**Hand-over after the visit to the college robotics department**

They teach robot programming and want students to learn two-handed work at an ordinary desk. They need a table-top, dual-arm, semi-humanoid robot: a turning waist, two arms, a screen for a face, and a different hand on each arm. We expect 100 a year.

What they asked for:

- Each arm carries 250 g at its hand, even straight out. Reach is at least 300 mm from the shoulder bend to the tool's mounting face.
- The hands can pass parts to each other in front of the chest. A student can swing an elbow aside while that hand stays put.
- Joints turn at 120°/s, the waist at least 100° each way. Positions repeat within ±0.5 mm.
- One hand grips parts up to 25 mm wide with 10 N. The other lifts cards and smooth tiles that offer no edge.
- Hands change without tools. The mount takes the toy-brick pins they already own: 4.9 mm holes on an 8 mm grid.
- It stands no higher than 500 mm with its arms lowered. The base and whatever holds it cover no more than 220 x 220 mm. Total mass is 4.5 kg at most.
- It holds on table tops of 18 to 35 mm without drilling. It survives a backward push of 50 N on the head and 100 N on the chest.
- It runs from an external 24 V supply and draws 120 W in full work.
- A stop button cuts the drives but leaves the computer running. No cables hang outside the arms.
- It houses their 85 x 56 mm computer (holes on 58 x 49 mm) and a 7-inch touchscreen.
- Use is indoors, in dry classrooms.

The maker builds small machines in short runs. There will be no moulds or casting tools, and everything is assembled by hand at a bench.

**Design reasoning**

**What a straight arm asks of its joints**

The worst case is an arm held level with its tool pointing outward. I set 155 mm from shoulder bend to elbow, 150 mm to the wrist bend and 31.5 mm to the tool face. That gives a reach of 336 mm. The jaws hold the part 53 mm further out, so the payload asks 0.25 x 9.81 x 0.39 = 0.96 N m. The arm beyond the shoulder bend is about 0.84 kg, centred 165 to 195 mm out, and adds 1.4 to 1.6 N m. The shoulder must therefore hold 2.3 to 2.6 N m.

At the wrist bend the payload stands 91 mm off the axis and asks 0.22 N m. With tool and wrist this becomes about 0.33 N m. These two loads call for two sizes of joint.

**Seven axes, and shoulders that point forward**

Six axes can place a hand, but then the elbow has no freedom left. A seventh, a roll in the upper arm, lets it swing aside while the hand stays.

Shoulders pointing straight sideways would leave much of the shared space behind the chest. I sweep both axes 30° forward, which brings each shoulder bend 165 x sin 30° = 82 mm forward. The elbow axis lies 22 mm beside both tubes. Folded flat, their centre lines would be 44 mm apart, against 43 mm for the two radii, so the elbow can bend to 165°.

The screen sits directly on a short neck, which keeps the top at 415 mm.

**Strong joints inside a 46 mm barrel**

A boxed servo is the simple choice for the shoulder and elbow. One of the 3 N m class measures 37 mm from its axis to its far corner, while the barrel's radius is 23 mm. It is also rated at only 1.0 N m.

J1 to J4 therefore use a size 8 strain wave reducer, 100:1, rated 2.4 N m and 4.8 N m at peak. A frameless motor of 25 x 8 mm gives 1.12 N m per ampere at the joint, or 2.8 N m at its rated 2.5 A. At 120°/s it turns at 2,000 rpm. Two thin bearings, 25 x 32 x 4 mm and 8 mm apart, carry the tilt. Two 2.5 mm dowels on a 9 mm circle key the reducer to its hub. At peak each takes 4.8 / 0.009 = 533 N, or 109 MPa of shear.

The drive is hollow. A steel tube of 4.2 mm bore leads the cores through it and turns the magnet that gives the joint's absolute angle.

**Slim wrists from small servos**

A 12 mm wide servo gives 0.15 N m, less than half of what the wrist needs. Standing 6 mm off the axis, its 16-tooth pinion drives 40 teeth inside the hub. At 96 % efficiency that gives 0.36 N m, and 1.06 N m at peak. Leads pass beside the servo.

The servo's encoder repeats every 144° of the joint. A small board therefore reads two magnets in the hub and tells which turn it is in.

The wrist's capped end is rounded to 5.2 mm and passes the forearm with 0.5 mm. Rounded to 4 mm it would leave only 0.1 mm, which printed parts may use up.

**A waist drive that carries no weight**

The waist axis is vertical, so its drive only accelerates the load. Two stretched arms come to roughly 0.4 kg m² by estimate. The boxed servo's rated 1.0 N m reaches 120°/s in about 0.8 s. A four-point bearing of 50 x 66 x 8 mm takes weight and tilt. The leads run off the axis, so a hard stop at 125° backs up the 120° software limit.

**Shells without moulds**

At 100 robots a year and with no moulds, the shells are printed in PA12 and painted, mostly with 2 mm walls. Each link's main shell is one piece.

A print is not true enough for bearing seats as it leaves the machine, so those are in turned aluminium carriers and hubs. Lobes in the shell fit flutes in the metal, clock the link and carry the torque. Five lobes at 5 N m see about 5 MPa. They are printed with stock and broached after painting to a light press. The link's countersinks lie 0.15 mm off their threads, so the screws draw it home.

Flat pieces are laser-cut: 1.5 mm aluminium in the column, and 8 mm acrylic under the foot.

**Two hands on toy-brick pins**

Four pins on the 8 mm grid hold each tool. If all four fitted tightly, small errors in hole spacing would jam them. One hole locates, a slot 11.3 mm away clocks, and the other two have 0.2 mm more room. Spring contacts bring power and data, so pulling off the tool also unplugs it.

An 18-tooth pinion in the gripper would give 0.96 x 0.15 / 0.0072 / 2 = 10.0 N a jaw, with nothing left for friction in the guide. I use 16 teeth, a pitch radius of 6.4 mm and two racks: 0.96 x 0.15 / 0.0064 / 2 = 11.2 N a jaw. The racks are 4.8 mm wide, so that their teeth reach the smaller pinion while the jaws' posts above them stay 0.4 mm clear of the carriages. Each jaw travels 14.5 mm.

A second gripper could not pick up a card, so the other hand has a vacuum pump and a 21 mm cup rated at 11 N. The payload weighs 2.5 N.

**Staying on the desk**

A 100 N push as high as the neck makes 28 N m at the table. A free-standing 220 mm base would need about 28 / (9.81 x 0.11) = 26 kg. Two bought table clamps must hold it with about 235 N each, 60 mm ahead of the plate's rear edge.

**Power, leads and stop**

J1 to J4 run on 24 V. Converters in the column supply 6, 12 and 5 V, with a fuse for each branch. One plugged chain of leads runs inside each arm. A flat slip ring at the last joint keeps the cores there from twisting.

The stop button's two contacts each cut the drives alone. The computer's 5 V rail stays on.

That button is at the back, with a socket beside it for a second one. The second one comes with every robot, on a lead that lets it stand in front, within the student's reach. It isn't in the model yet. The link drawn in the socket is only for tests at the maker's bench.

**Building and servicing**

Each arm joint is built and tried on the bench as a cartridge. The column comes first, then the torso. The arms are built outward, and the head follows. Once a large joint's cartridge is out, its outgoing lead is unsoldered, and the bonded magnet and the board come off. Then the motor unscrews from behind the carrier. A hatch in the back opens just above the computer.

**Check against the brief**

- Payload: to be tested. The shoulder's 2.3 to 2.6 N m straddles the reducer's rated 2.4 N m, but that figure sets its life at 2,000 rpm, and life falls with the cube of the torque: (2.4 / 2.6)³ leaves 79 %. Catalogues allow this size and ratio 3.3 N m on average, and the peak rating is 4.8 N m. With the brakes of J3 and J4 weighed in, the load must stay within the motor's 2.8 N m. The wrist already uses 0.33 of its rated 0.36 N m. Long holds at full stretch should be avoided until a heat test allows them; if it fails, the wrist needs a stronger servo.
- Reach: met, 336 mm. Free elbow: met, with one axis more than the six a hand needs. Hand-over: the shoulder bends are 286 mm apart, so the reaches overlap, but joint limits and clearances there must still be worked out.
- Speed: missed if every drive works at its rating at once, since the supply's limit then slows them; otherwise to be tested under load. This stays open: the drives must draw less, or the buyer say if all ever work at once. Waist: met, 120° each way.
- Repeatability: to be tested. Wrist gear play of 0.06 mm at 10 mm radius becomes 0.55 mm at the jaws if the load reverses. The other joints add to it; if the sum passes the limit, the wrist gears need a sprung pinion.
- Grip: the opening is met, 29 mm. The force is to be tested: 11.2 N a jaw after the gear leaves 1.2 N for friction in the guide. Flat parts: 11 N against 2.5 N in a straight lift; porous cards and sideways holding are to be tested.
- Grid: met as drawn, 4.9 mm holes 8 mm apart; the printed fit is to be tested. Tool change: no tools needed, but the pull, about 60 N by estimate, is to be tested with students.
- Size: met, 415 mm high, with base and clamps about 192 x 182 mm.
- Mass: 3.9 kg by estimate as drawn, but open until the brakes, the second stop button and the boards' parts are weighed in. My own budget was 3.44 kg.
- Table tops: met, 12 to 42 mm.
- Pushes: to be tested. The neck sees under 3 MPa. The torso's two side screws take about 165 N each, roughly 20 MPa on the nylon. The clamps' rating, and the acrylic plate with its three screws, have no sum yet and need one.
- Power: to be tested. With every drive at its rating at once I count 86 W for the large joints, 17 W for the small servos, 11 W for the waist and 10 W for computer, screen and cameras. That is 124 W before the brakes, the pump, the wrist electronics and converter losses, which is too much. The motion board must therefore slow the drives before the supply passes 120 / 24 = 5 A; that limiter has still to be designed. Standing still, the large joints take at most 8 x 0.7 x 2.5² = 35 W in their windings, so slowing them can save up to 51 W.
- Stop: to be designed in full and tested, since the board that carries its circuit is drawn only in outline. Hidden cables: met, all run inside the arms. Computer: met, on its 58 x 49 mm holes. Screen: open, since the lit area drawn, 145 x 87.5 mm, is 6.7 inches across; glass and panel must be matched to the 7-inch part. Dry indoor use: met without seals.

Two hazards remain. The arms can reach the head, and a tool its forearm, so the controller must refuse any move that would bring them together; its software has to be proven before release.

Arms that stay up without power: missed. They sag, and a resistor across the drives only slows them. A sinking arm can trap a hand, so J1 to J4 need spring-applied brakes. On the motor's shaft each has to hold about 2.6 / 100 = 0.026 N m. They must slip under a firm push, or they would hold that hand fast. Their holding and slipping torque, their supply and the length they add to the joints have still to be worked out, and their mass takes from the 0.6 kg still free. The model that follows has no brakes, and this holds up its release.

design.py (build123d, millimetres) builds the pieces and their assembly, and ends with product, the parts list, where each made piece names the folder of its shop programs. Part 1 of 5:

FILE: design.py
"""Dual-arm desktop robot: a waist, two seven-axis arms, a screen head, a gripper and a suction tool."""
import math
from collections import defaultdict, namedtuple
from functools import cache
from itertools import accumulate, pairwise
from types import SimpleNamespace

from build123d import *


# ---------------------------------------------------------------- axes; heights count from the table top
SHOULDER_Z, SHOULDER_Y, SWEEP = 244, 15, 30  # where the shoulder axes cross, and how far they point forward
J1_SEAM, J2_AT = 100, 165  # along a shoulder axis
J3_SEAM, UPPER_ARM, ELBOW_OFFSET = 64, 155, 22  # from J2
J5_SEAM, FOREARM = 47, 150  # from J4
WRIST_OFFSET = 33  # J6 to J7
POSE = {"left": (10, 47.5, 3, -1, -1, -1, -40), "right": (-15, 46.7, 3, 1.5, 6, 5, -133)}  # J1 to J7, from the stretched arm
# J2, and J4 as it stretches, end where their two shells meet; J6 where the bare flange meets the forearm. Inside these ranges an arm
# can still reach the head, and a tool its forearm: the controller must keep them apart.
ARM_LIMITS = [(-165, 165), (-65, 115), (-165, 165), (-3, 165), (-165, 165)]
LIMITS = {"left": [*ARM_LIMITS, (-125, 185), (-220, 130)], "right": [*ARM_LIMITS, (-185, 125), (-310, 40)]}
WAIST_LIMIT, SPEED = 120, 120

# ---------------------------------------------------------------- arm shells
WALL = 2
GAP, SEAM, RIM, PLAY = 0.5, 0.3, 1, 0.3  # running gap, edge break at a seam, radius of a scoop's rim, play of a printed socket
SINK = 0.2  # how far a countersunk head lies under a thin skin
SHOULDER_D, ARM_D, WRIST_D = 52, 47, 39
RING_W, SMALL_RING_W = 4, 3
BARREL_D, BARREL_L, DOME_EDGE, DOME_CROWN = 46, 46.5, 13, 60  # the length is taken from the joint's middle
CAP_D, CAP_SEAT, CAP_SCREW_R, CAP_SCREW_SEAT = 25, 43.6, 7.25, 44.1
CAP_LUG, CAP_LUG_SEAT = (4.4, 4), 42.6  # width and height of the two lugs that take a cap's screws
ELBOW_CLOCK = 35  # the screws of the elbow barrel are turned by this, clear of the tubes
# Tubes: x, z, heading and radius of each section, about the bend axis. Scoops: distance and tilt.
SHOULDER_TUBE = [(J1_SEAM + GAP + RING_W - J2_AT, 0, 0, SHOULDER_D / 2), (-32, 0, 0, 25), (0, 0, 0, 22.2)]
YOKE_TUBE = [(0, 0, 0, 22), (28, 0, 0, 23.2), (J3_SEAM - GAP - RING_W, 0, 0, ARM_D / 2)]
UPPER_TUBE = [*((x, -ELBOW_OFFSET, 0, ARM_D / 2) for x in (J3_SEAM - UPPER_ARM, -70, -48)),
              (-28, -21.7, 3, 23.4), (-14, -18.5, 22, 22.7), (-4.5, -10, 42, 22), (0, 0, 48, 21.4)]
ELBOW_TUBE = [(0, 0, -50, 21), (5, -11, -42, 20.7), (14, -19.5, -20, 20.2), (28, -ELBOW_OFFSET, -2, 19.6),
              (J5_SEAM - GAP - SMALL_RING_W, -ELBOW_OFFSET, 0, WRIST_D / 2)]
SHOULDER_SCOOP, UPPER_SCOOP, ELBOW_SCOOP, SCOOP_SLOPE = (25, 30), (27, 40), (26, 40), 0.2
SHOULDER_BLEND, YOKE_BLEND, ELBOW_BLEND, WRIST_BLEND, END_ROUND = 12, 11, 10, 5, 4
FOREARM_TOP, BLADE_IN, BLADE_OUT = -58, 21, 34  # the end of the forearm's tube, and the faces of its bracket
BLADE_ROOT, BLADE_RIM = 9, 1.5
BLADE_ROWS = [(-86, 19.5, 2), (-82, 19.9, 2.05), (-78, 22, 2.3), (-74, 27, 3), (-70, 31.3, 4.2), (-66, 33.4, 5.4), (-61, BLADE_OUT, 6)]  # x, reach, fullness
WRIST_END, WRIST_HALF, TIP_CAP_L, TIP_ROUND = 30, 20, 7.5, 5.2  # so rounded, the capped end passes the forearm with 0.5

# ---------------------------------------------------------------- joint cartridges, z = 0 at the carrier's face
BORE, RACE, RACE_W = 25, 32, 4  # bearing 6705, a pair in each joint
SLIP, NIP, LEAD = 0.04, 0.1, 0.5  # play of a bearing seat, how far a clamped ring stands proud, lead-in
SHOULDER_IN, SHOULDER_OUT = 27, 30.2  # each touches one ring only
# Flutes in carriers and hubs take lobes of the links, set unevenly, so that a link goes on one way only; 5 N m presses their flanks with 5 MPa.
# The lobes are printed with stock, and broached after painting to a light press of about 120 N. The link's two countersinks are then drilled from
# its seat, DRAW further from its mouth than the threads under them, so that the screws' cones draw the link home and clamp it on that seat.
FLUTE_R, FLUTE_DEPTH, FLUTES, SMALL_CARRIER_FLUTES = 4, 1.2, (0, 50, 130, 180, 270), (0, 45, 135, 180, 315)
LOBE_PRESS, LOBE_STOCK, CHIP_ROOM, DRAW = 0.02, 0.3, 0.7, 0.15
CARRIER_D, CARRIER_L, CARRIER_WALL, CARRIER_SCREW_Z = 40, 10, 5, -5.5
NOSE_D, NOSE_L, SPACER_L = 35, 17.5, 4  # the carrier reaches into the next link, so that its bearings stand 8 apart round the flexspline
SETBACK = 10  # the carrier of a roll joint lies so far inside its link
LARGE_RACES, SMALL_RACES = (NOSE_L, NOSE_L - RACE_W - SPACER_L), (0, -RACE_W)  # the bearings' upper faces
HUB_FLANGE, HUB_D, HUB_TOP, HUB_BORE, HUB_FLOOR, HUB_SCREW_Z = 35, 32, 30, 22, 19, 24.5
FLANGE_Z, RING_SPIGOT = 1.5, (40, 1.5)  # a hub's flange ends so far above the carrier; diameter and length of a seam ring's spigot
HUB_NOTCH, PLUG_WAY = (6, 20), 12  # the lead leaves a hub sideways: width and floor; width in the link
# Strain wave reducer, cup component set size 8: circular spline, flexspline, and the hollow wave generator that is sold without a coupling
REDUCER_RATIO, CIRCULAR_D, CIRCULAR_W, CIRCULAR_BOLT_R, TEETH_D = 100, 30, 4, 12.75, 20.3
FLEX_L, FLEX_WALL, FLEX_BOSS, FLEX_BOSS_T, FLEX_BORE, FLEX_BOLT_R, FLEX_ROOM, FLEX_RELIEF = 15, 0.3, 12.5, 1.7, 5, 4.5, 21.6, 1
WAVE_D, WAVE_W, WAVE_HUB, WAVE_L, WAVE_BORE = 19.4, 3.7, 10, 7.1, 7
# Two of the six holes in the flexspline's boss are reamed for dowels, which key it to the hub: 4.8 N m shears them with 110 MPa.
# Hub, flexspline and clamp ring are screwed together on their pilot and reamed as one; they are then washed, and kept as a marked set.
DOWEL, DOWEL_L, DOWEL_ANGLES, FLEX_SCREW_ANGLES, PRESS = 2.5, 8, (0, 180), (60, 120, 240, 300), 0.02
CLAMP_RING_T, CLAMP_PILOT_L, TUBE_SEAT = 3, 3.7, 2.2
TUBE_D, TUBE_BORE, TUBE_L, ENCODER_MAGNET = 5, 4.2, 50, (10, 3)  # the tube guards the lead from the rotor, and turns the encoder's magnet
# Frameless motor 25 x 8 with Hall sensors, on two bearings MR128
STATOR_D, STATOR_BORE, STACK, STACK_TOP, WINDING_D, WINDING_L, HALL_L = 25, 15.6, 8, -16.3, 23.4, 3.6, 2.5
ROTOR_D, ROTOR_BORE, ROTOR_L, SHAFT_BORE = 15, 11.6, 12, 5.7
MOTOR_BORE, MOTOR_RACE, MOTOR_RACE_W, MOTOR_SHOULDERS, MOTOR_RACES = 8, 12, 3.5, (9, 10.8), (-8.2, -27.6)  # the last: their upper faces
MOTOR_D, MOTOR_BOSS, MOTOR_FRONT, MOTOR_SPIGOT_L, MOTOR_END = 27, 14, -7.6, 1.5, -32
MOTOR_FLANGE, MOTOR_FLANGE_T, MOTOR_BOLT_R, MOTOR_BOLT_ANGLES, MOTOR_BOLT_DEPTH = 37, 1.7, 16.8, (90, 215, 325), 6
MOTOR_COVER_T, MOTOR_BACK, BUSH_T, BUSH_L = 2.5, -33.4, 0.8, 1.6
# The joint board lies behind the motor, its parts toward the back; places on it are seen from there.
JOINT_BOARD_D, JOINT_BOARD_T, JOINT_BOARD_HOLE, JOINT_SCREW_R, JOINT_SCREW_ANGLES = 37, 1.2, 11.5, 10.3, (50, 230)
MOTOR_LEAD_R, MOTOR_LEAD_ANGLES, MOTOR_LEAD_HOLE, MOTOR_PAD_R = 9.6, (130, 0), 4, 1.1  # phases and Hall sensors
TAIL_R, TAIL_ANGLE, TAIL_PITCH, SOCKET_Y, FEED_R, FEED_ANGLE, FEED_NOTCH = 8.8, 315, 1.9, 16.5, 16.3, 10, 4.6
BUS_PLUG, BUS_SOCKET, BUS_LATCH = (11, 4.5, 9), 6, 5  # width, thickness and length of a bus plug; depth of its socket, height of its barb
SOCKET_WALL, SOCKET_FLOOR, SOCKET_WAY = 0.55, 0.8, 14
COUPLER, COUPLER_Z = (14, 15, 7.5), 43  # joins two plugs; it is stuck to a flat in the dome
SMALL_CARRIER_D, SMALL_CARRIER_L, SMALL_FLOOR, SMALL_CARRIER_SCREW_Z, SMALL_THREAD_END = 35, 14, -8.5, -11.25, 9
SMALL_FLANGE, SMALL_HUB_D, SMALL_HUB_TOP, SMALL_HUB_BORE, SMALL_HUB_WELL, SMALL_HUB_SCREW_Z = 34, 31, 9, 23, 21.6, 6.5
SMALL_NOTCH = (6, 3)
SMALL_SERVO, SMALL_TOP = (12, 23, 23, 6), -10  # width, length, height, axis to the near end; the top of its case
EAR_SPAN, EAR_PITCH, EAR_T, EAR_DROP, SMALL_BOSS = 32, 28, 1.5, 4, 9
SPLINE_FOOT, SPLINE_TOP = -8.5, -5.5
SMALL_SPLINE, LARGE_SPLINE, SPLINE_TEETH, SPLINE_DEPTH = 4.95, 5.9, 25, 0.25  # servo splines, 25T
# A wrist servo stands off the axis, and its pinion drives teeth inside the hub; their tips are shortened to clear the pinion's root.
WRIST_MODULE, WRIST_PINION, WRIST_RING, WRIST_BACKLASH, RING_TIP_D, TEETH_TOP = 0.5, 16, 40, 0.06, 19.4, -4
WRIST_RATIO, WRIST_CENTRES = WRIST_RING / WRIST_PINION, WRIST_MODULE * (WRIST_RING - WRIST_PINION) / 2
# The servo's boss sits in a reamed seat in the carrier's web, which holds the centres to 0.03; the backlash would bear 0.08.
WEB_BACK, WEB_TOP, BOSS_SEAT, SERVO_POCKET = -9.9, -8.8, 9.02, (12.4, 24, 2)
WEB_WINDOW, LEAD_POCKET = (6.5, 6, 35), (10.5, 15)  # radius, width and half angle; reach and length. Leads and plugs pass them beside the servo
# The guard's lid covers pinion and teeth, and its chimney leads a lead past them and past the wrist board.
GUARD_D, GUARD_LID_D, GUARD_TOP, GUARD_WALL, CHIMNEY_H = 18.4, 20.6, -2.7, 0.8, 3
PASSAGE, PASSAGE_R, PASSAGE_ANGLE, GUARD_SCREW, GUARD_PEG, PEG_D, PEG_HOLE = (9.8, 6.2), 5, -30, (-7.5, 0), (-4.8, -5.6), 2, 2.2
# Two magnets in the hub lay a field of 6 mT across the wrist board. Its Hall sensor reads the hub's own angle to about 10 degrees, with or without
# a break in power, and so tells which of its turns the servo's fine encoder is in.
WRIST_BOARD_T, WRIST_PADS, HUB_MAGNET, MAGNET_HOLE, MAGNET_R, MAGNET_Z, MAGNET_ANGLES = 1, (-1.9, -4.4), (5, 3), 5.1, 14.7, 4.5, (25, 205)
WRIST_PLUG, WRIST_SOCKET, WRIST_PITCH = (6, 2.8, 4.5), 3, 1.5  # width, thickness and length; depth of its socket
SPLITTER, SPLITTER_Y, SPLITTER_TOP, SPLITTER_PITCH = (4.2, 15.2, 7.5), -2, -20, 7.4  # four such sockets, stuck to the servo's side
SLIP_RING, SLIP_TRACKS, BRUSH_BLOCK = (21, 1.1), (3.8, 6.1, 8.4), (3.5, 6.8, 2.5)  # a flat slip ring takes the tool's three lines across J7
TOOL_FACE, CONTACT, CONTACT_Y, CONTACT_SINK, CONTACT_PITCH = 11.5, (8, 2.6, 3), -9.3, 2, 2.54  # the tool's three spring contacts mate as it goes on its pins
BRICK_PITCH, BRICK_D, BRICK_L = 8, 4.9, 7.8  # toy-brick pin holes
BRICK_COLLAR, BRICK_COLLAR_L, BRICK_LIP, BRICK_STEP, BRICK_RAMP = 6.2, 0.8, 5.5, 6.2, 0.8
BRICK_ROOM = 0.2  # a tool's slot is so much longer than its pin, and its two holding holes so much wider
TIP_SIZE, TIP_H, TIP_LIP, TIP_PORT = 24, 10, 1.5, 13.5  # the port is as high as the cap, and takes a USB-C plug's grip of 12.35 x 6.5
FOAM_W, FOAM_T, FOAM_GAP, TIP_PAD = 8, 3, 2, (12, 20, 4)  # each foam pad is squeezed by 1

# ---------------------------------------------------------------- base
PLATE_W, PLATE_D, PLATE_T, PLATE_Y = 180, 160, 8, 4
FOOT_D, FOOT_TOP, FOOT_HOLE_R, FOOT_ROUND, COLUMN_D, WAIST_Z = 152, 14, 68, 1.5, 114, 94
FOOT_SCREW_ANGLES, FOOT_STUD = (-30, 150), (62.5, -113)  # radius and angle of the small screw at the front
FOOT_POCKET, FOOT_SKIN, FOOT_POCKET_ANGLES = (67, 13, 18), 2.5, (-60, 0, 60, 120, 180)  # under the foot, between its holes: radius, width, half angle
CLAMP_AT, CLAMP_TURN, CLAMP_ROUND = (85, 24), 9, 2
TABLE_T, TABLE_RANGE = 25, (12, 42)  # the table as drawn, and the tops that the clamps take
CLAMP_PAD, CLAMP_NUT, CLAMP_WINGS = 3, 10, 7
CLAMP_DROP = CLAMP_PAD + TABLE_RANGE[1] - TABLE_RANGE[0] + CLAMP_NUT + CLAMP_WINGS  # the screw's length

# ---------------------------------------------------------------- inside the column, and its back
COLUMN_WALL, DECK_Z, DECK_T, DECK_HOLE, INSERT_HOLE = 2.4, 78, 4, 60, 4
WAIST_BORE, WAIST_RACE, WAIST_RACE_W, WAIST_RACE_Z = 50, 66, 8, 84
HOUSING_D, HOUSING_LIP, HOUSING_SCREW_R, RETAINER_D, SHEET = 80, 62.5, 36.5, 82, 1.5
DISC_D, DISC_Z, DISC_TOP, DISC_BORE, DISC_SHOULDER = 108.8, 96, 98.5, 38, 53.5
RIM_D, RIM_TOP, RIM_SCREW_Z, RIM_SCREW_ANGLES = 101, 104, 101, (0, 90, 180)
HORN_D, HORN_Z, HORN_BOSS, HORN_BOSS_Z, HORN_TOP, HORN_VENT = 53.5, 81, 14, 78.7, 85.5, 3
HORN_SCREW_R, HORN_WINDOW = 22, (14.25, 6.5, 140)
# End stop: a screw's head under the disc meets a lug on the deck just past the waist's range, before the horn's window reaches the leads
WAIST_STOP, WAIST_STOP_R, WAIST_LUG = WAIST_LIMIT + 5, 46, (8, 14, 9)  # the lug's width, length and height
CLINCH_BODY, CLINCH_SHANK = (7.9, 2), (5.4, 0.9)  # diameter and height; self-clinching nut M4
WAIST_SERVO, WAIST_SERVO_TOP, WAIST_SPLINE_FOOT, WAIST_SPLINE_TOP = (24.7, 45.2, 32, 10.1), 77.5, 77.8, 82
HORN_FLOAT = 0.9  # the spline has no centre screw, and may stand so much higher or lower in the horn; deck, cradle and servo scatter by 0.75 at most
WAIST_SERVO_HOLES = [(x, y) for x in (-10.25, 10.25) for y in (-8.3, -32.7)]
CRADLE_Z = WAIST_SERVO_TOP - WAIST_SERVO[2]
CRADLE_HALF, CRADLE_SPAN, CRADLE_Y, CRADLE_TONGUE, CRADLE_BEND = 32, 50, (-18, 10), (16, -38), 1.5
CRADLE_HOLES, CRADLE_HOLE = [(x, y) for x in (-45.5, 45.5) for y in (-12, 4)], 4  # wide, so that the servo centres itself in the horn
COVER_Z, COVER_T, COVER_BOSS, COVER_HOLES = 11, 2.5, 10, [(x, y) for x in (-20, 20) for y in (-46, 46)]
BOARD_W, BOARD_D, BOARD_T, BOARD_CORNER, BOARD_Z = 98, 80, 1.6, 18, 18
BOARD_HOLES = [(x, y) for x in (-37, 37) for y in (-27, 27)]
BOARD_PLUGS = {"supply": (-27.5, 31), "stop": (-44.3, 14), "right arm": (-6.5, 32), "left arm": (11.5, 32), "waist": (27, 31.5), "computer": (44.4, -14),
               "ports": (-42.5, -6)}
PANEL_W, PANEL_H, PANEL_Y, PANEL_Z, PANEL_OPENING = 52, 62, 58, 48, (39, 54)
PANEL_HOLES = [(x, y) for x in (-22.8, 22.8) for y in (-27, 27)]
STOP_AT, JACK_AT, SWITCH_AT, PORT_AT, REMOTE_AT = (0, 14), (-10.5, -18), (8.5, -18), (6.5, -5.5), (-13, -5.5)
STOP_HOLE, JACK_HOLE, SWITCH_HOLE, PORT_HOLE, REMOTE_HOLE = 16.2, 12.2, (19.2, 13), (22, 5.5), (7, 5.5)
BOSS_D, SLOT_W, SLOT_PITCH, COLUMN_VENT_ANGLES = 7, 2.5, 7, (42, 138)  # screw bosses and air slots

# ---------------------------------------------------------------- torso and head
# Trunk: z, front, back and fullness of the chest. Shoulders: angle, half depth
TRUNK_ROWS = [(WAIST_Z + GAP, -57, 57, 2), (115, -57, 57, 2), (145, -55, 53, 2.15), (180, -51, 43, 2.5), (215, -46.5, 31, 2.9), (246, -43, 21, 3)]
CHEST_ROWS = [(SWEEP, 26, 26, 0), (25, 26.3, 26.1, 0), (18, 29, 26.6, 1), (9, 35.5, 27.3, 3.2), (0, 38, 27.5, 4.5)]
ARMPIT, NECK_OUT, NECK_Y, NECK_BLEND = 12, 43, 3, 4
NECK_SPIGOT, NECK_BORE, NECK_L, NECK_SCREW_ANGLES, SPINE_L = 32, 19, 14, (55, 125), 70
HATCH_W, HATCH_H, HATCH_CORNER, HATCH_AT, HATCH_LEAN, HATCH_SEAT = 56, 72, 8, (43.5, 177), 18, -5
COMPUTER_Z, COMPUTER_HOLES = DISC_TOP + 16, [(x, y) for x in (-24.5, 24.5) for y in (-39, 19)]  # single-board computer, 58 x 49
COMPUTER_PORTS = (54, 20)
HEAD_W, HEAD_H, HEAD_CORNER, HEAD_EDGE, HEAD_Y, HEAD_BOTTOM = 188, 135, 11, 4, -33, 280
BEZEL_T, BEZEL_FRONT, HEAD_T, BACK_ROUND = 13, 3.6, 24, 8
SCREEN_UP, GLASS, LIT, LCD, GLASS_SEAT, GLASS_BEVEL = 6.25, (173, 107, 1.1), (145, 87.5), (165, 100, 5.5), -1.9, 0.7
TAPE_W, TAPE_T = 3, 0.5  # foam tape under the glass's rim lets the bezel grow and shrink
CHIN_W, CHIN_H, CHIN_Y, CHIN_RISE = 64, 18.5, -57.9, 0.6
CAMERA_AT, CAMERA_SEAT, CAMERA_SCREW, LENS_HOLE = (23, -57), -6, 8, 7.2
HEAD_SCREWS = [(-70, 61.8), (70, 61.8), (-80, -58), (80, -58)]
TONGUES, TONGUE_W = [(-48, 1), (48, 1), (-55, -1), (55, -1)], 30  # x and upper or lower edge
VENTS, VENT_PITCH = 16, 5.5

# ---------------------------------------------------------------- tools, z = 0 at the flange's face
GRIP_W, GRIP_L, GRIP_H, GRIP_X, GRIP_FACE, GRIP_CORNER = 28, 76, 36, -3, 45, 3
GRIP_PAD_L, GRIP_PAD_Y, GRIP_GROOVE = 20, 28.3, (14, 2)
GRIP_BOX = (43, 49, 6, 33)  # reach, length, back and front of the side box
GRIP_ROOM, GRIP_SERVO_TOP, BRIDGE_Z, RAIL_Z, GRIP_SCREW_Y = (22.4, 59), 31.5, 37.7, 40, 33.5
RAIL, RAIL_PITCH, CARRIAGE = (5, 61, 3.6), 7.5, (12, 16, 6)  # miniature guide, size 5, its rail tapped M2.5
CARRIAGE_SCREW_X, CARRIAGE_THREAD, CARRIAGE_HOLE = 4, 1.5, 2  # the carriage is sold with M2 threads only 1.5 deep
JAW_SEAT_T = 2.65  # spot-faced, so that a screw takes 1.35 of that thread; the jaw's heel keeps its pull under 30 N
JAW_AT, JAW_FACE, JAW_BACK, JAW_TIP, JAW_TIP_T, JAW_ROUND, JAW_W, PAD_T = 23, 16.5, 27, 60, 4.5, 2.5, 16, 2
MODULE, TEETH, PINION_Z, PINION_W, BACKLASH = 0.8, 16, 33, 4.2, 0.1
RACK_BAR, RACK_Y, RACK_GAPS, RACK_SCREWS, POST_Y, POST_GAP = 4, (-5, 29), range(-1, 9), (23, 26.8), 20, 0.4  # the last: from a jaw's post to the carriage
PITCH_R, JAW_TRAVEL = MODULE * TEETH / 2, JAW_FACE - PAD_T  # the pads meet while the carriages are still 1 apart
RAIL_BED = 2 * JAW_AT + CARRIAGE[1]  # 1 longer than the rail
SUCKER_W, SUCKER_CORNER, SUCKER_H, SUCKER_FACE, SUCKER_PAD, CUP_X = 56, 7, 20, 26, 29, -8
CUP_PAD, CUP_PAD_BLEND, CUP_L = (31, 48), 9, 15
SUCKER_SCREWS = [(x, y) for x in (-21, 21) for y in (-21, 21)]
PUMP, PUMP_X, AIR_WAY, HOSE_D, CUP_INSERT = (12, 32, 20), 17.5, 1.8, 4, (6, 9.5)
ELBOW_Z, ELBOW_DROP, ELBOW_REACH, SUCKER_CEILING = SUCKER_PAD - CUP_INSERT[1], 5.5, 8.5, WALL + PUMP[2] + FOAM_GAP  # the hose elbow

# Heads of socket, button and tapping screws; countersunk heads are 2.24 d across. Clearance, pilot and counterbore sizes.
SOCKET_HEAD, BUTTON_HEAD, TAPPING_HEAD = {1.6: 3, 2: 3.8, 2.5: 4.5, 3: 5.5, 4: 7}, {3: (5.7, 1.65)}, {2.2: (4.2, 1.8), 2.9: (5.5, 2.4)}
CLEAR, SUNK = {1.6: 1.8, 2: 2.2, 2.2: 2.5, 2.5: 2.7, 2.9: 3.2, 3: 3.4, 4: 4.5}, 2.24
DRAW_CLEAR = {2: 2.4, 2.5: 2.9}
PILOT, HEAD_ROOM = {1.6: 1.25, 2: 1.55, 2.2: 1.7, 2.9: 2.25}, {1.6: 3.4, 2: 4.2, 2.2: 4.8, 2.5: 5, 2.9: 6}
UP, DOWN = (Align.CENTER, Align.CENTER, Align.MIN), (Align.CENTER, Align.CENTER, Align.MAX)


# ================================================================ places
def polar(r, angle):
    return r * math.cos(math.radians(angle)), r * math.sin(math.radians(angle))


def square(r):
    """Four places on a circle, between the axes."""
    return [polar(r, 45 + 90 * k) for k in range(4)]


def frame(origin, z, x):
    return Plane(origin, x_dir=x, z_dir=z).location


def radial(r, z, angles=(0, 180)):
    """Seats of screws that point at the z axis."""
    return [frame((*polar(r, a), z), (*polar(1, a), 0), (0, 0, 1)) for a in angles]


def seats(points, z, down=False):
    """Seats of screws that go in from above, or from below."""
    return [Pos(x, y, z) * Rot(180 * down, 0, 0) for x, y in points]


# ================================================================ plain bodies
def rod(d, z0, z1, x=0, y=0):
    return Solid.make_cylinder(d / 2, z1 - z0, Plane((x, y, z0)))


def block(x0, x1, y0, y1, z0, z1):
    return Solid.make_box(x1 - x0, y1 - y0, z1 - z0, Plane((x0, y0, z0)))


def prism(corners, z0, z1):
    return Solid.extrude(Face(Wire.make_polygon([(x, y, z0) for x, y in corners])), (0, 0, z1 - z0))


def turned(profile):
    """A solid of revolution about z through (radius, z) corners."""
    with BuildPart() as part:
        with BuildSketch(Plane.XZ):
            Polygon(*profile, align=None)
        revolve(axis=Axis.Z)
    return part.part


def slab(w, d, r, z0, z1, x=0, y=0, top=0, bottom=0):
    """A plate with round corners, and with rounded upper and lower edges if asked."""
    with BuildPart() as part:
        with BuildSketch(Plane.XY.offset(z0)):
            with Locations((x, y)):
                RectangleRounded(w, d, r)
        extrude(amount=z1 - z0)
        for radius, end in ((top, -1), (bottom, 0)):
            if radius:
                fillet(part.edges().group_by(Axis.Z)[end], radius)
    return part.part


def spline_outline(d):
    return [polar(d / 2 - SPLINE_DEPTH * (k % 2), 180 * k / SPLINE_TEETH) for k in range(2 * SPLINE_TEETH)]


def gap_flanks(module, teeth, backlash, radii):
    """The two involute flanks of the gap that follows the tooth on +x, each as points at the radii."""
    pitch_r, involute = module * teeth / 2, lambda a: math.degrees(math.tan(a) - a)
    base = pitch_r * math.cos(math.radians(20))
    half = lambda r: math.degrees((math.pi * module / 2 - backlash) / 2 / pitch_r) + involute(math.radians(20)) - involute(math.acos(min(base / r, 1)))
    return [[polar(r, 180 / teeth + way * (180 / teeth - half(r))) for r in radii] for way in (-1, 1)]


def spur_outline(module, teeth, backlash):
    pitch_r = module * teeth / 2
    tip = pitch_r + module
    left, right = gap_flanks(module, teeth, backlash, (pitch_r - 1.25 * module, pitch_r * math.cos(math.radians(20)), pitch_r + module / 3, tip + module / 4))
    with BuildSketch(mode=Mode.PRIVATE) as gap:
        with BuildLine():
            Polyline(left[1], left[0], right[0], right[1])
            ThreePointArc(*right[1:])
            Line(right[-1], left[-1])
            ThreePointArc(*left[1:])
        make_face()
    with BuildSketch(mode=Mode.PRIVATE) as wheel:
        Circle(tip)
        with PolarLocations(0, teeth):
            add(gap.sketch, mode=Mode.SUBTRACT)
    return wheel.sketch


def ring_flanks(steps=2):
    """The flanks of the teeth inside a wrist hub, in turn round it: the outline of a wheel whose teeth are their gaps."""
    root, tip = WRIST_MODULE * (WRIST_RING / 2 + 1.25), RING_TIP_D / 2
    left, right = gap_flanks(WRIST_MODULE, WRIST_RING, -WRIST_BACKLASH / 2, [root + (tip - root) * k / steps for k in range(steps + 1)])
    return [[Vector(p).rotate(Axis.Z, 360 * k / WRIST_RING) for p in flank] for k in range(WRIST_RING) for flank in (left, right[::-1])]


def lobes(d, angles, mouth, end, lead=0.0, proud=0.0):
    """Round bars that reach FLUTE_DEPTH into a diameter d: the flutes of a carrier or hub, or with a lead-in the lobes of a link."""
    r = FLUTE_R + proud
    start = [(r - lead, mouth), (r, mouth + math.copysign(lead, end - mouth))] if lead else [(r, mouth)]
    bar = turned([(0, mouth), *start, (r, end), (0, end)])
    return [Rot(0, 0, a) * Pos(d / 2 - FLUTE_DEPTH + FLUTE_R, 0) * bar for a in angles]


def link_lobes(fit, stock=0.0):
    return lobes(fit.d, fit.angles, fit.mouth, fit.end, LEAD, LOBE_PRESS + stock)


def drawn(places, fit):
    """Where a link's countersinks lie, for screws at these seats."""
    return [Pos(0, 0, math.copysign(DRAW, fit.end - fit.mouth)) * place for place in places]


def socket(d, depth):
    """A printed bore below z = 0 with its lead-in."""
    r = (d + PLAY) / 2
    return turned([(0, 0), (r + SEAM, 0), (r, -SEAM), (r, -depth), (0, -depth)])


def oval(a, b, fullness=2):
    """An ellipse whose half toward -y may be fuller."""
    spots = []
    for c, s in (polar(1, 90 + 15 * k) for k in range(24)):
        n = fullness if s < 0 else 2
        spots.append(Vector(a * c, b * s) / (abs(c) ** n + abs(s) ** n) ** (1 / n))
    return Wire([Edge.make_spline(spots, periodic=True, parameters=list(range(25)))])


def seam_edges(shape, first, second):
    """The edges along which two fused bodies meet."""
    return [e for e in shape.edges() if all(skin.distance_to(e @ 0.5) < 0.01 for skin in (first.shell(), second.shell()))]


def blended(first, second, radius):
    both = first.fuse(second).solid()
    return both.fillet(radius, seam_edges(both, first, second))


# ================================================================ features, cut into the part that is being built
def cut(*bodies):
    add(list(bodies), mode=Mode.SUBTRACT)


def drill(places, d, depth, above=0):
    with Locations(*(place * Pos(0, 0, above) for place in places)):
        Cylinder(d / 2, depth + above, align=DOWN, mode=Mode.SUBTRACT)


def countersink(places, screw, depth):
    with Locations(*places):
        CounterSinkHole(CLEAR[screw] / 2, SUNK * screw / 2, depth, 90)


def drawbore(places, fit, depth):
    with Locations(*drawn(places, fit)):
        CounterSinkHole(DRAW_CLEAR[fit.screw] / 2, SUNK * fit.screw / 2 + DRAW, depth, 90)


def counterbore(places, screw, depth, above):
    drill(places, CLEAR[screw], depth)
    drill(places, HEAD_ROOM[screw], 0, above)


def arc_slot(r, width, half, z0, z1, centre):
    with BuildSketch(Plane.XY.offset(z0)) as slot:
        SlotArc(Edge.make_three_point_arc(*((*polar(r, centre + k * half), 0) for k in (-1, 0, 1))), width)
    extrude(slot.sketch, z1 - z0, dir=(0, 0, 1), mode=Mode.SUBTRACT)


def lead_notch(width, floor, top, reach):
    """The way by which a lead leaves a hub sideways."""
    cut(block(-width / 2, width / 2, 0, reach, floor, top))


def hub_socket(flange, fit, seat, top, start):
    """Room for a hub, whose flange seats at z = seat, in a link whose face lies at z = start."""
    r, z = (fit.d + PLAY) / 2, max(start, seat)
    mouth = [(0, start), (flange, start), (flange, seat)] if start < seat else [(0, start)]
    cut(turned([*mouth, (r + SEAM, z), (r, z + SEAM), (r, top + PLAY), (0, top + PLAY)]) - link_lobes(fit))


def large_hub_socket(start, screw_seats):
    hub_socket(NOSE_D / 2 + GAP, LARGE_HUB_FIT, NOSE_L + FLANGE_Z, HUB_TOP, start)
    drawbore(screw_seats, LARGE_HUB_FIT, 11)
    if start > GAP:
        cut(rod(RING_SPIGOT[0] + PLAY, start, start + RING_SPIGOT[1] + PLAY))  # rebate for the seam ring
    else:  # the way for lead and plug, from the hub's notch down into the tube
        floor, r = HUB_NOTCH[1], BARREL_D / 2
        way = [(0, NOSE_L - 1), (r + 3, NOSE_L - 1), (r + 3, floor - 1), (HUB_D / 2, floor + 8), (0, floor + 8)]
        cut(prism(way, -PLUG_WAY / 2, PLUG_WAY / 2).moved(Plane.YZ.location))


def small_hub_socket(start, fit, screw_seats):
    hub_socket(SMALL_FLANGE / 2 + PLAY, fit, FLANGE_Z, SMALL_HUB_TOP, start)
    drawbore(screw_seats, fit, 6)


def large_carrier_socket(screw_seats, setback=0):
    """The socket, the way for motor, board and bus socket behind it, and the screw holes."""
    back = -CARRIER_L - WALL - 1
    cut(Pos(0, 0, setback) * socket(CARRIER_D, CARRIER_L + setback) - link_lobes(LARGE_CASE_FIT), rod(JOINT_BOARD_D + GAP, back, 0))
    cut(rod(CARRIER_D + PLAY, back, 0) & block(-SOCKET_WAY / 2, SOCKET_WAY / 2, 0, CARRIER_D, back, 0))
    drawbore(screw_seats, LARGE_CASE_FIT, 7)


def small_carrier_socket(depth):
    """Behind the lobes that its servo leaves free stand lugs on which the carrier seats."""
    back, lug = -SMALL_CARRIER_L - WALL, SMALL_CARRIER_D / 2 - 2.2
    lugs = [Rot(0, 0, a) * block(lug, WRIST_D, -2, 2, back, -SMALL_CARRIER_L) for a in SMALL_CARRIER_FLUTES if a % 180]
    return socket(SMALL_CARRIER_D, depth) - link_lobes(SMALL_CASE_FIT) - lugs


def cap_opening():
    """The recess for a joint cap, and the opening under it with a lug for each screw."""
    width, high = CAP_LUG
    lug = slab(CAP_D / 2, width, width / 2 - 0.1, GAP / 2 - CAP_LUG_SEAT, GAP / 2 - CAP_LUG_SEAT + high, CAP_SCREW_R - width / 2 + CAP_D / 4)
    cut(rod(CAP_D, -50, GAP / 2 - CAP_SEAT + PLAY), rod(CAP_D - 3.5, -50, MOTOR_BACK))
    add([lug, Rot(0, 0, 180) * lug])
    drill(CAP_SEATS, PILOT[1.6], CAP_SCREW_SEAT - CAP_LUG_SEAT + high)


def contact_seat(floor, way_out, reach=0.0):
    """A pocket from the tool face to the floor on which a contact block is bonded, and a slot on for its cores; both may reach further outward."""
    for w, d, span in (((CONTACT[0] + PLAY) / 2, (CONTACT[1] + PLAY) / 2, (0, floor)), (CONTACT_PITCH + 0.7, 0.8, (floor, way_out))):
        cut(block(-w, w, CONTACT_Y - d - reach, CONTACT_Y + d, *sorted(span)))


def brick_holes(places, room=0.0):
    """Holes for toy-brick pins, with room for half the collar and an undercut for the lip. A wider hole's step lies deeper, where the lip's ramp meets it."""
    step = BRICK_STEP + BRICK_RAMP * room / (BRICK_LIP - BRICK_D)
    drill(places, BRICK_D + room, BRICK_L)
    drill(places, BRICK_COLLAR + PLAY, BRICK_COLLAR_L)
    drill([place * Pos(0, 0, -step) for place in places], BRICK_LIP + PLAY, 3)


def tool_holes():
    """One pin locates a tool, the pin across from it clocks it in a slot, and the other two only hold it on."""
    brick_holes(seats([TOOL_PILOT, TOOL_SLOT], 0, True))
    brick_holes(seats(TOOL_HOLDS, 0, True), BRICK_ROOM)
    with BuildSketch() as slot:
        with Locations(TOOL_SLOT):
            SlotOverall(BRICK_D + BRICK_ROOM, BRICK_D, rotation=TOOL_SLOT_ANGLE)
    extrude(slot.sketch, BRICK_L, mode=Mode.SUBTRACT)


# ================================================================ where the joints lie in their links
X, Y, Z = Vector(1, 0, 0), Vector(0, 1, 0), Vector(0, 0, 1)
J1_CASE, J1_HUB = frame((J1_SEAM - SETBACK, 0, 0), X, Z), frame((J1_SEAM - SETBACK - J2_AT, 0, 0), X, Z)
J2_CASE, J2_HUB = (frame((0, -GAP / 2, 0), Y, x) for x in (-Z, Z))
J3_CASE, J3_HUB = frame((J3_SEAM + SETBACK - UPPER_ARM, 0, -ELBOW_OFFSET), -X, -Z), frame((J3_SEAM + SETBACK, 0, 0), -X, Z)
J4_CASE, J4_HUB = (frame((0, -GAP / 2, 0), Y, X.rotate(Axis.Y, way * ELBOW_CLOCK)) for way in (1, -1))
J5_CASE, J5_HUB = frame((J5_SEAM - FOREARM, 0, 0), -X, Y), frame((J5_SEAM, 0, -ELBOW_OFFSET), -X, -Z)
J6_CASE = J6_HUB = frame((0, GAP - BLADE_IN, 0), -Y, Z)
J7_CASE = {side: Pos(WRIST_OFFSET, 0, 0) * Rot(flip, 0, 0) * Pos(0, 0, WRIST_HALF) * Rot(0, 0, -90) for side, flip in (("left", 180), ("right", 0))}
SHOULDERS = {side: Pos(0, SHOULDER_Y, SHOULDER_Z) * Rot(0, 0, turn) for side, turn in (("left", -SWEEP), ("right", 180 + SWEEP))}
WRIST_SERVO = Pos(0, WRIST_CENTRES, 0) * Rot(0, 0, 180)  # in its cartridge
JOINT_BOARD, WRIST_BOARD = Pos(0, 0, MOTOR_BACK - BUSH_T) * Rot(0, 180, 0), Pos(0, 0, GUARD_TOP)  # likewise
J2_CAP, J4_CAP = Rot(0, 0, 0), Rot(0, 0, 90)  # likewise
HEAD = frame((0, HEAD_Y, HEAD_BOTTOM + HEAD_H / 2), -Y, X)
NECK, NECK_IN_HEAD = Pos(0, NECK_Y, HEAD_BOTTOM), frame((0, -HEAD_H / 2, HEAD_Y - NECK_Y), Y, X)
HATCH = frame((0, *HATCH_AT), (0, *polar(1, HATCH_LEAN)), -X)
PANEL = frame((0, PANEL_Y, PANEL_Z), Y, -X)

# Screw seats; the radial screws are sunk just under the skin
SHOULDER_SEAT_R, ARM_SEAT_R, BARREL_SEAT_R, WRIST_SEAT_R, BLADE_SEAT_R = 24.2, ARM_D / 2 - SEAM, BARREL_D / 2 - SEAM, WRIST_D / 2 - SINK, 17.3
LARGE_SCREW_ANGLES = (0, 180, 270)
TORSO_SEATS, CARRIER_SEATS, HUB_SEATS = radial(SHOULDER_SEAT_R, CARRIER_SCREW_Z), radial(ARM_SEAT_R, CARRIER_SCREW_Z), radial(ARM_SEAT_R, HUB_SCREW_Z)
J2_CASE_SEATS, J2_HUB_SEATS = radial(BARREL_SEAT_R, CARRIER_SCREW_Z), radial(BARREL_SEAT_R, HUB_SCREW_Z)
J4_CASE_SEATS, J4_HUB_SEATS = radial(BARREL_SEAT_R, CARRIER_SCREW_Z, (180, 270)), radial(BARREL_SEAT_R, HUB_SCREW_Z, (0, 270))
SMALL_CARRIER_SEATS, SMALL_HUB_SEATS = radial(WRIST_SEAT_R, SMALL_CARRIER_SCREW_Z), radial(WRIST_SEAT_R, SMALL_HUB_SCREW_Z)
BLADE_SEATS, TIP_SEATS = radial(BLADE_SEAT_R, SMALL_HUB_SCREW_Z), radial(WRIST_SEAT_R, -2 * WRIST_HALF - SMALL_CARRIER_SCREW_Z)
CIRCULAR_BOLTS, MOTOR_BOLTS = [polar(CIRCULAR_BOLT_R, 15 + 60 * k) for k in range(6)], [polar(MOTOR_BOLT_R, a) for a in MOTOR_BOLT_ANGLES]
FLEX_BOLTS, DOWELS = ([polar(FLEX_BOLT_R, a) for a in angles] for angles in (FLEX_SCREW_ANGLES, DOWEL_ANGLES))
JOINT_SCREWS, MOTOR_LEADS = [polar(JOINT_SCREW_R, a) for a in JOINT_SCREW_ANGLES], [polar(MOTOR_LEAD_R, a) for a in MOTOR_LEAD_ANGLES]
JOINT_SCREW_SEATS, MOTOR_LEAD_SEATS = ([JOINT_BOARD * seat for seat in seats(spots, 0)] for spots in (JOINT_SCREWS, MOTOR_LEADS))
MAGNET_SEATS = radial(MAGNET_R, MAGNET_Z, MAGNET_ANGLES)
EAR_HOLES = [(0, SMALL_SERVO[1] / 2 - SMALL_SERVO[3] + way * EAR_PITCH / 2) for way in (-1, 1)]  # about the servo's own axis
EAR_TOP, EAR_BACK = SMALL_TOP - EAR_DROP, SMALL_TOP - EAR_DROP - EAR_T
SERVO_MIDDLE_Y = WRIST_CENTRES + SMALL_SERVO[3] - SMALL_SERVO[1] / 2
WRIST_EAR_HOLES = [(0, WRIST_CENTRES - y) for _, y in EAR_HOLES]
CAP_SEATS = seats([(-CAP_SCREW_R, 0), (CAP_SCREW_R, 0)], GAP / 2 - CAP_SCREW_SEAT, True)
RIM_SEATS = radial(COLUMN_D / 2 - SINK, RIM_SCREW_Z, RIM_SCREW_ANGLES)
STANDOFF_SEATS = seats(COMPUTER_HOLES, DISC_Z, True)
NECK_SEATS = radial(NECK_OUT / 2 - TAPPING_HEAD[2.9][1], NECK_L / 2, NECK_SCREW_ANGLES)
HATCH_SEATS = seats([(0, way * (HATCH_H / 2 - 6)) for way in (-1, 1)], HATCH_SEAT + 1.6)
HEAD_SEATS = seats(HEAD_SCREWS, -BEZEL_T - WALL, True)
CAMERAS = [Pos(way * CAMERA_AT[0], CAMERA_AT[1], CAMERA_SEAT) for way in (-1, 1)]
CAMERA_SEATS = seats([(-CAMERA_SCREW, 0), (CAMERA_SCREW, 0)], -2, True)
BRICK_HOLES = [(x * BRICK_PITCH / 2, y * BRICK_PITCH / 2) for x in (-1, 1) for y in (-1, 1)]
TOOL_PILOT, TOOL_HOLDS, TOOL_SLOT, TOOL_SLOT_ANGLE = BRICK_HOLES[0], BRICK_HOLES[1:3], BRICK_HOLES[3], 45  # the slot points at the pilot hole
GRIP_SEATS = seats([(GRIP_X, -GRIP_SCREW_Y), (GRIP_X, GRIP_SCREW_Y)], GRIP_H - 10, True)
RAIL_HOLES = [(0, k * RAIL_PITCH) for k in range(-3, 4)]
RAIL_SEATS = seats([(GRIP_X, y) for _, y in RAIL_HOLES[::6]], RAIL_Z - 3, True)
JAW_Z, RACK_X, RACK_TOP = RAIL_Z + CARRIAGE[2], (CARRIAGE[0] + RACK_BAR) / 2 + POST_GAP, PINION_Z + PINION_W
RACK_TIP, RACK_BACK = PITCH_R - MODULE, RACK_X + RACK_BAR / 2  # a rack reaches further in than the post above it
JAW_SEATS = seats([(-CARRIAGE_SCREW_X, JAW_AT), (CARRIAGE_SCREW_X, JAW_AT)], JAW_Z + JAW_SEAT_T)
RACK_SEATS = seats([(RACK_X, y) for y in RACK_SCREWS], RACK_TOP - RACK_BAR, True)
SUCKER_SEATS = seats(SUCKER_SCREWS, SUCKER_H - 5, True)

# The lobes of each kind of socket, from its mouth to the chip room before its end, and the size of its screws
Fit = namedtuple("Fit", "d angles mouth end screw")
LARGE_CASE_FIT = Fit(CARRIER_D, FLUTES, -LEAD, CHIP_ROOM - CARRIER_L, 2.5)
LARGE_HUB_FIT = Fit(HUB_D, FLUTES, NOSE_L + FLANGE_Z + PLAY, HUB_TOP + PLAY - CHIP_ROOM, 2.5)
SMALL_CASE_FIT = Fit(SMALL_CARRIER_D, SMALL_CARRIER_FLUTES, SMALL_FLOOR - PLAY, CHIP_ROOM - SMALL_CARRIER_L, 2)
SMALL_HUB_FIT, ELBOW_FIT = (Fit(SMALL_HUB_D, FLUTES, z + PLAY, SMALL_HUB_TOP + PLAY - CHIP_ROOM, 2) for z in (FLANGE_Z, GAP + SMALL_RING_W))


# ================================================================ arm shells
@cache
def barrel(wall, turn):
    """The barrel of a bend joint, with a dome at each end."""
    r, end, crown = BARREL_D / 2 - wall, BARREL_L - wall, DOME_CROWN - wall
    with BuildPart() as part:
        with BuildSketch() as outline:
            with Locations((0, end - crown)):
                Circle(crown)
            with Locations((0, crown - end)):
                Circle(crown, mode=Mode.INTERSECT)
            Rectangle(r, 2 * BARREL_L + 2, align=(Align.MIN, Align.CENTER), mode=Mode.INTERSECT)
            fillet(outline.vertices().group_by(Axis.X)[-1], DOME_EDGE - wall)
        revolve(axis=Axis.Y)
    return part.solid().rotate(Axis.Y, turn)


def tube(rows, wall):
    planes = [Plane((x, 0, z), x_dir=Y, z_dir=(polar(1, a)[0], 0, polar(1, a)[1])) for x, z, a, _ in rows]
    return Solid.make_loft([Wire.make_circle(row[3] - wall, plane) for row, plane in zip(rows, planes)])

def scoop(way, distance, tilt, wall):
    """What is cut from a link to let its neighbour swing."""
    near, far = way * (GAP / 2 + wall), -way * 60
    corners = [(-70 * way, near), (way * (distance + wall), near), (way * (distance + wall + 60 * SCOOP_SLOPE), far), (-70 * way, far)]
    face = Face(Wire.make_polygon([(x, y, -80) for x, y in corners]))
    face = face.fillet_2d(2 + wall, [face.vertices().sort_by_distance((*corners[1], -80))[0]])
    return Solid.extrude(face, (0, 0, 160)).rotate(Axis.Y, way * tilt)


def knuckle(rows, way, blend, swing):
    """The outside and the room of a link at a bend joint. way -1: the tube comes from -x and the barrel stands toward -y."""
    turn, mouth_x = 90 + 90 * way, rows[0 if way < 0 else -1][0]
    skin = blended(barrel(0, turn), tube(rows, 0), blend)
    mouth = [e for e in skin.edges() if abs(e.bounding_box().center().X - mouth_x) < 0.01 and e.bounding_box().size.X < 0.1]
    whole, hollow = skin.chamfer(SEAM, None, mouth), scoop(way, *swing, 0)
    skin = (whole - hollow).solid()
    skin = skin.fillet(RIM, seam_edges(skin, whole, hollow))
    return skin, barrel(WALL, turn).fuse(tube(rows, WALL)) - scoop(way, *swing, WALL)


# What stays solid inside a shell, round carriers, hubs and caps
CARRIER_SLEEVE, BEND_SLEEVE = rod(SHOULDER_D + 4, -CARRIER_L - WALL, SETBACK + 1), rod(BARREL_D - 1, -CARRIER_L - WALL, 1)
HUB_SLEEVE, BEND_HUB_SLEEVE = rod(SHOULDER_D + 4, SETBACK, HUB_TOP), rod(BARREL_D - 1, NOSE_L, HUB_TOP)
COUPLER_FLAT = rod(CAP_D + 9, COUPLER_Z, 50)
CAP_LEDGE = rod(CAP_D + 9, -50, GAP / 2 + 1.5 - CAP_SEAT)
RING_FACE = SETBACK + GAP + RING_W  # of a link behind a large seam ring


@cache
def make_shoulder():
    skin, room = knuckle(SHOULDER_TUBE, -1, SHOULDER_BLEND, SHOULDER_SCOOP)
    with BuildPart() as part:
        add(skin)
        cut(room - [J1_HUB * HUB_SLEEVE, J2_CASE * BEND_SLEEVE, J2_CASE * CAP_LEDGE])
        with Locations(J1_HUB):
            large_hub_socket(RING_FACE, HUB_SEATS)
        with Locations(J2_CASE):
            large_carrier_socket(J2_CASE_SEATS)
        with Locations(J2_CASE * J2_CAP):
            cap_opening()
    return part.part


@cache
def make_shoulder_yoke():
    skin, room = knuckle(YOKE_TUBE, 1, YOKE_BLEND, SHOULDER_SCOOP)
    with BuildPart() as part:
        add(skin)
        cut(room - [J2_HUB * BEND_HUB_SLEEVE, J2_HUB * COUPLER_FLAT, J3_HUB * HUB_SLEEVE])
        with Locations(J2_HUB):
            large_hub_socket(GAP, J2_HUB_SEATS)
        with Locations(J3_HUB):
            large_hub_socket(RING_FACE, HUB_SEATS)
    return part.part


@cache
def make_upper_arm():
    skin, room = knuckle(UPPER_TUBE, -1, ELBOW_BLEND, UPPER_SCOOP)
    with BuildPart() as part:
        add(skin)
        cut(room - [J3_CASE * CARRIER_SLEEVE, J4_CASE * BEND_SLEEVE, J4_CASE * CAP_LEDGE])
        with Locations(J3_CASE):
            large_carrier_socket(CARRIER_SEATS, SETBACK)
        with Locations(J4_CASE):
            large_carrier_socket(J4_CASE_SEATS)
        with Locations(J4_CASE * J4_CAP):
            cap_opening()
    return part.part


@cache
def make_elbow():
    skin, room = knuckle(ELBOW_TUBE, 1, ELBOW_BLEND, ELBOW_SCOOP)
    with BuildPart() as part:
        add(skin)
        cut(room - [J4_HUB * BEND_HUB_SLEEVE, J4_HUB * COUPLER_FLAT, J5_HUB * rod(WRIST_D + 5, 0, SMALL_HUB_TOP)])
        with Locations(J4_HUB):
            large_hub_socket(GAP, J4_HUB_SEATS)
        with Locations(J5_HUB):
            small_hub_socket(GAP + SMALL_RING_W, ELBOW_FIT, SMALL_HUB_SEATS)
    return part.part


def forearm_body(wall):
    """The forearm: a tube that swells on one side into a flat bracket with a round end."""
    r = WRIST_D / 2 - wall

    def section(x, reach, n):
        full = lambda v: math.copysign(abs(v) ** (2 / n), v) * (abs(v) > 1e-9)
        spots = [Vector(x, (wall - reach) * full(s), r * full(c)) for c, s in (polar(1, a) for a in (0, 5, 20, 45, 70, 85, 90, 95, 110, 135, 160, 175, 180))]
        side = Edge.make_spline(spots, [-Y, Y], parameters=[0, *accumulate((b - a).length for a, b in pairwise(spots))], scale=False)
        return Wire([side, Edge.make_three_point_arc((x, 0, -r), (x, r, 0), (x, 0, r))])

    first, last = BLADE_ROWS[0], BLADE_ROWS[-1]
    end = Face(section(0, *last[1:])) & block(-1, 1, -50, 50, 0, 50)
    with BuildPart() as part:
        add(Solid.extrude(Face(section(*first)), (J5_SEAM - FOREARM - first[0], 0, 0)))
        add(Solid.make_loft([section(*row) for row in BLADE_ROWS]))
        add(Solid.extrude(Face(section(*last)), (-last[0], 0, 0)))
        if not wall:
            add(Solid.revolve(end.face(), 180, Axis.Y))
        whole = part.solid()
        with BuildSketch() as fork:
            with Locations((FOREARM_TOP - wall, -BLADE_IN - wall)):
                Rectangle(100, 50, align=Align.MIN)
            fillet(fork.vertices().group_by(Axis.X)[0].sort_by(Axis.Y)[0], BLADE_ROOT + wall)
        hollow = extrude(amount=30, both=True, mode=Mode.SUBTRACT)
        if not wall:
            fillet(seam_edges(part.part, whole, hollow.solid()), BLADE_RIM)
    return part.part


@cache
def make_forearm():
    with BuildPart() as part:
        add(forearm_body(0))
        cut(forearm_body(WALL) - [J6_HUB * rod(WRIST_D - 3, 0, BLADE_OUT - BLADE_IN + 1), J5_CASE * rod(WRIST_D, -SMALL_CARRIER_L - WALL, 1)])
        with Locations(J5_CASE):
            cut(small_carrier_socket(2 * CARRIER_L))
            drawbore(SMALL_CARRIER_SEATS, SMALL_CASE_FIT, 4)
        with Locations(J6_HUB):
            small_hub_socket(GAP, SMALL_HUB_FIT, BLADE_SEATS)
            lead_notch(*SMALL_NOTCH, SMALL_HUB_TOP, WRIST_D / 2 + GAP)
    return part.part


@cache
def make_wrist():
    """Two crossed barrels; the second is alike at both ends, so that one piece serves both arms."""
    length = WRIST_END + BLADE_IN - GAP
    bend = rod(WRIST_D, -length, 0).rotate(Axis.Z, 90)
    bend = J6_CASE * bend.fillet(END_ROUND, bend.edges().group_by(Axis.Z)[0])
    with BuildPart() as part:
        add(blended(bend, rod(WRIST_D, -WRIST_HALF, WRIST_HALF, WRIST_OFFSET), WRIST_BLEND))
        cut(J6_CASE * small_carrier_socket(length - WALL - GAP), *(end * small_carrier_socket(WRIST_HALF) for end in J7_CASE.values()))
        with Locations(J6_CASE, *J7_CASE.values()):
            drawbore(SMALL_CARRIER_SEATS, SMALL_CASE_FIT, 4)
        drill([frame((0, 0, 0), -X, Y)], 17, WRIST_OFFSET)  # way for the loom
    return part.part


@cache
def make_joint_cap():
    with BuildPart() as part:
        add(J2_CASE.inverse() * barrel(0, 0))
        with Locations((0, 0, GAP / 2 - CAP_SEAT)):
            Cylinder((CAP_D - 2 * PLAY) / 2, DOME_EDGE, align=DOWN, mode=Mode.INTERSECT)
        with Locations(*CAP_SEATS):  # posts that stand on the link's lugs
            Cylinder(2.5, CAP_SCREW_SEAT - CAP_LUG_SEAT, align=DOWN)
        counterbore(CAP_SEATS, 1.6, 6, 4)
    return part.part


def seam_ring(d, width, inside):
    """inside: its outline from the link's face round to the running gap."""
    with BuildPart() as part:
        with BuildSketch(Plane.XZ) as section:
            Polygon((d / 2, GAP), (d / 2, GAP + width), *inside, align=None)
            chamfer(section.vertices().group_by(Axis.X)[-1], SEAM)
        revolve(axis=Axis.Z)
    return part.part


def large_ring(d):
    """Bonded into the link's rebate; it runs clear of the carrier's nose."""
    r, face, bore = RING_SPIGOT[0] / 2, GAP + RING_W, NOSE_D / 2 + GAP
    return seam_ring(d, RING_W, [(r, face), (r, face + RING_SPIGOT[1]), (bore, face + RING_SPIGOT[1]), (bore, GAP)])


def make_shoulder_ring():
    return large_ring(SHOULDER_D)


def make_upper_arm_ring():
    return large_ring(ARM_D)


def make_forearm_ring():
    recess, bore = SMALL_FLANGE / 2 + PLAY, (SMALL_HUB_D + PLAY) / 2
    return seam_ring(WRIST_D, SMALL_RING_W, [(bore, GAP + SMALL_RING_W), (bore, FLANGE_Z), (recess, FLANGE_Z), (recess, GAP)])


@cache
def make_tool_flange():
    with BuildPart() as part:
        with BuildSketch(Plane.XY.offset(GAP)):
            Circle(WRIST_D / 2)
        extrude(amount=TOOL_FACE - GAP)
        chamfer(part.edges().group_by(Axis.Z)[0], SEAM)
        chamfer(part.edges().group_by(Axis.Z)[-1], 1)
        small_hub_socket(GAP, SMALL_HUB_FIT, SMALL_HUB_SEATS)
        with Locations((0, 0, TOOL_FACE)):  # a plug in the hub gives the pins their depth
            Cylinder(SMALL_HUB_BORE / 2 - GAP, BRICK_PITCH, align=DOWN)
            contact_seat(-CONTACT_SINK - CONTACT[2], -BRICK_PITCH, 1)
        brick_holes(seats(BRICK_HOLES, TOOL_FACE))
    return part.part


TIP_MOUTH = -2 * WRIST_HALF
TIP_BACK = TIP_MOUTH - TIP_CAP_L + TIP_LIP + TIP_H  # the tip controller's back, in J7's coordinates


@cache
def make_tip_cap():
    with BuildPart() as part:
        with BuildSketch(Plane.XY.offset(TIP_MOUTH)):
            Circle(WRIST_D / 2)
        extrude(amount=-TIP_CAP_L)
        fillet(part.edges().group_by(Axis.Z)[0], TIP_ROUND)
        with Locations(Pos(0, 0, TIP_MOUTH) * Rot(0, 0, 90)):  # spigot
            Cylinder(SMALL_CARRIER_D / 2, SMALL_CARRIER_L, align=UP)
        with BuildSketch(Plane.XY.offset(TIP_MOUTH + 3)):  # cut back to two tabs for the screws
            Circle(WRIST_D / 2)
            Rectangle(WRIST_D + 1, 8, mode=Mode.SUBTRACT)
        extrude(amount=SMALL_CARRIER_L, mode=Mode.SUBTRACT)
        with Locations((0, 0, TIP_MOUTH - SMALL_FLOOR)):  # the tabs' ends pass the wrist's lobes
            Cylinder(WRIST_D / 2, SMALL_CARRIER_L, align=UP, mode=Mode.SUBTRACT)
            Box(SMALL_CARRIER_D - 2 * FLUTE_DEPTH, 8, SMALL_CARRIER_L + SMALL_FLOOR, align=UP)
        cut(block(-WRIST_D / 2, 0, -TIP_PORT / 2, TIP_PORT / 2, TIP_MOUTH - TIP_CAP_L, TIP_MOUTH))  # mouth of the controller's USB-C socket
        cut(slab(TIP_SIZE + PLAY, TIP_SIZE + PLAY, 3, TIP_BACK - TIP_H, 0))  # pocket of the controller
        cut(slab(TIP_SIZE - 3, TIP_SIZE - 3, 2, TIP_MOUTH - TIP_CAP_L, 0))  # window for its lights
        drill(TIP_SEATS, PILOT[2], 8)
    return part.part


# ================================================================ carriers and hubs, each turned from an outer and an inner line
def bearing_seat(races, floor):
    """From the chamber's floor out to the carrier's face."""
    r, face, shoulder = (RACE + SLIP) / 2, races[0], races[1] - RACE_W
    return [(SHOULDER_OUT / 2, floor), (SHOULDER_OUT / 2, shoulder), (r, shoulder), (r, face - SEAM), (r + SEAM, face)]


def carrier_outside(d, length):
    return [(d / 2 - SEAM, 0), (d / 2, -SEAM), (d / 2, LEAD - length), (d / 2 - LEAD, -length)]


def hub_outside(races, flange, d, top):
    r, face, end = (BORE - SLIP) / 2, races[0], races[1] - RACE_W
    return [(r - SEAM, end), (r, end + SEAM), (r, face), (SHOULDER_IN / 2, face), (SHOULDER_IN / 2, face + GAP), (flange / 2, face + GAP),
            (flange / 2, face + FLANGE_Z), (d / 2, face + FLANGE_Z), (d / 2, top - LEAD), (d / 2 - LEAD, top)]


LARGE_CARRIER = ([(NOSE_D / 2 - SEAM, NOSE_L), (NOSE_D / 2, NOSE_L - SEAM), (NOSE_D / 2, 0), *carrier_outside(CARRIER_D, CARRIER_L)],
                 [(CIRCULAR_D / 2 + SEAM, -CARRIER_L), (CIRCULAR_D / 2, SEAM - CARRIER_L), (CIRCULAR_D / 2, 0), (FLEX_ROOM / 2, 0), (FLEX_ROOM / 2, CARRIER_WALL),
                  *bearing_seat(LARGE_RACES, CARRIER_WALL)])
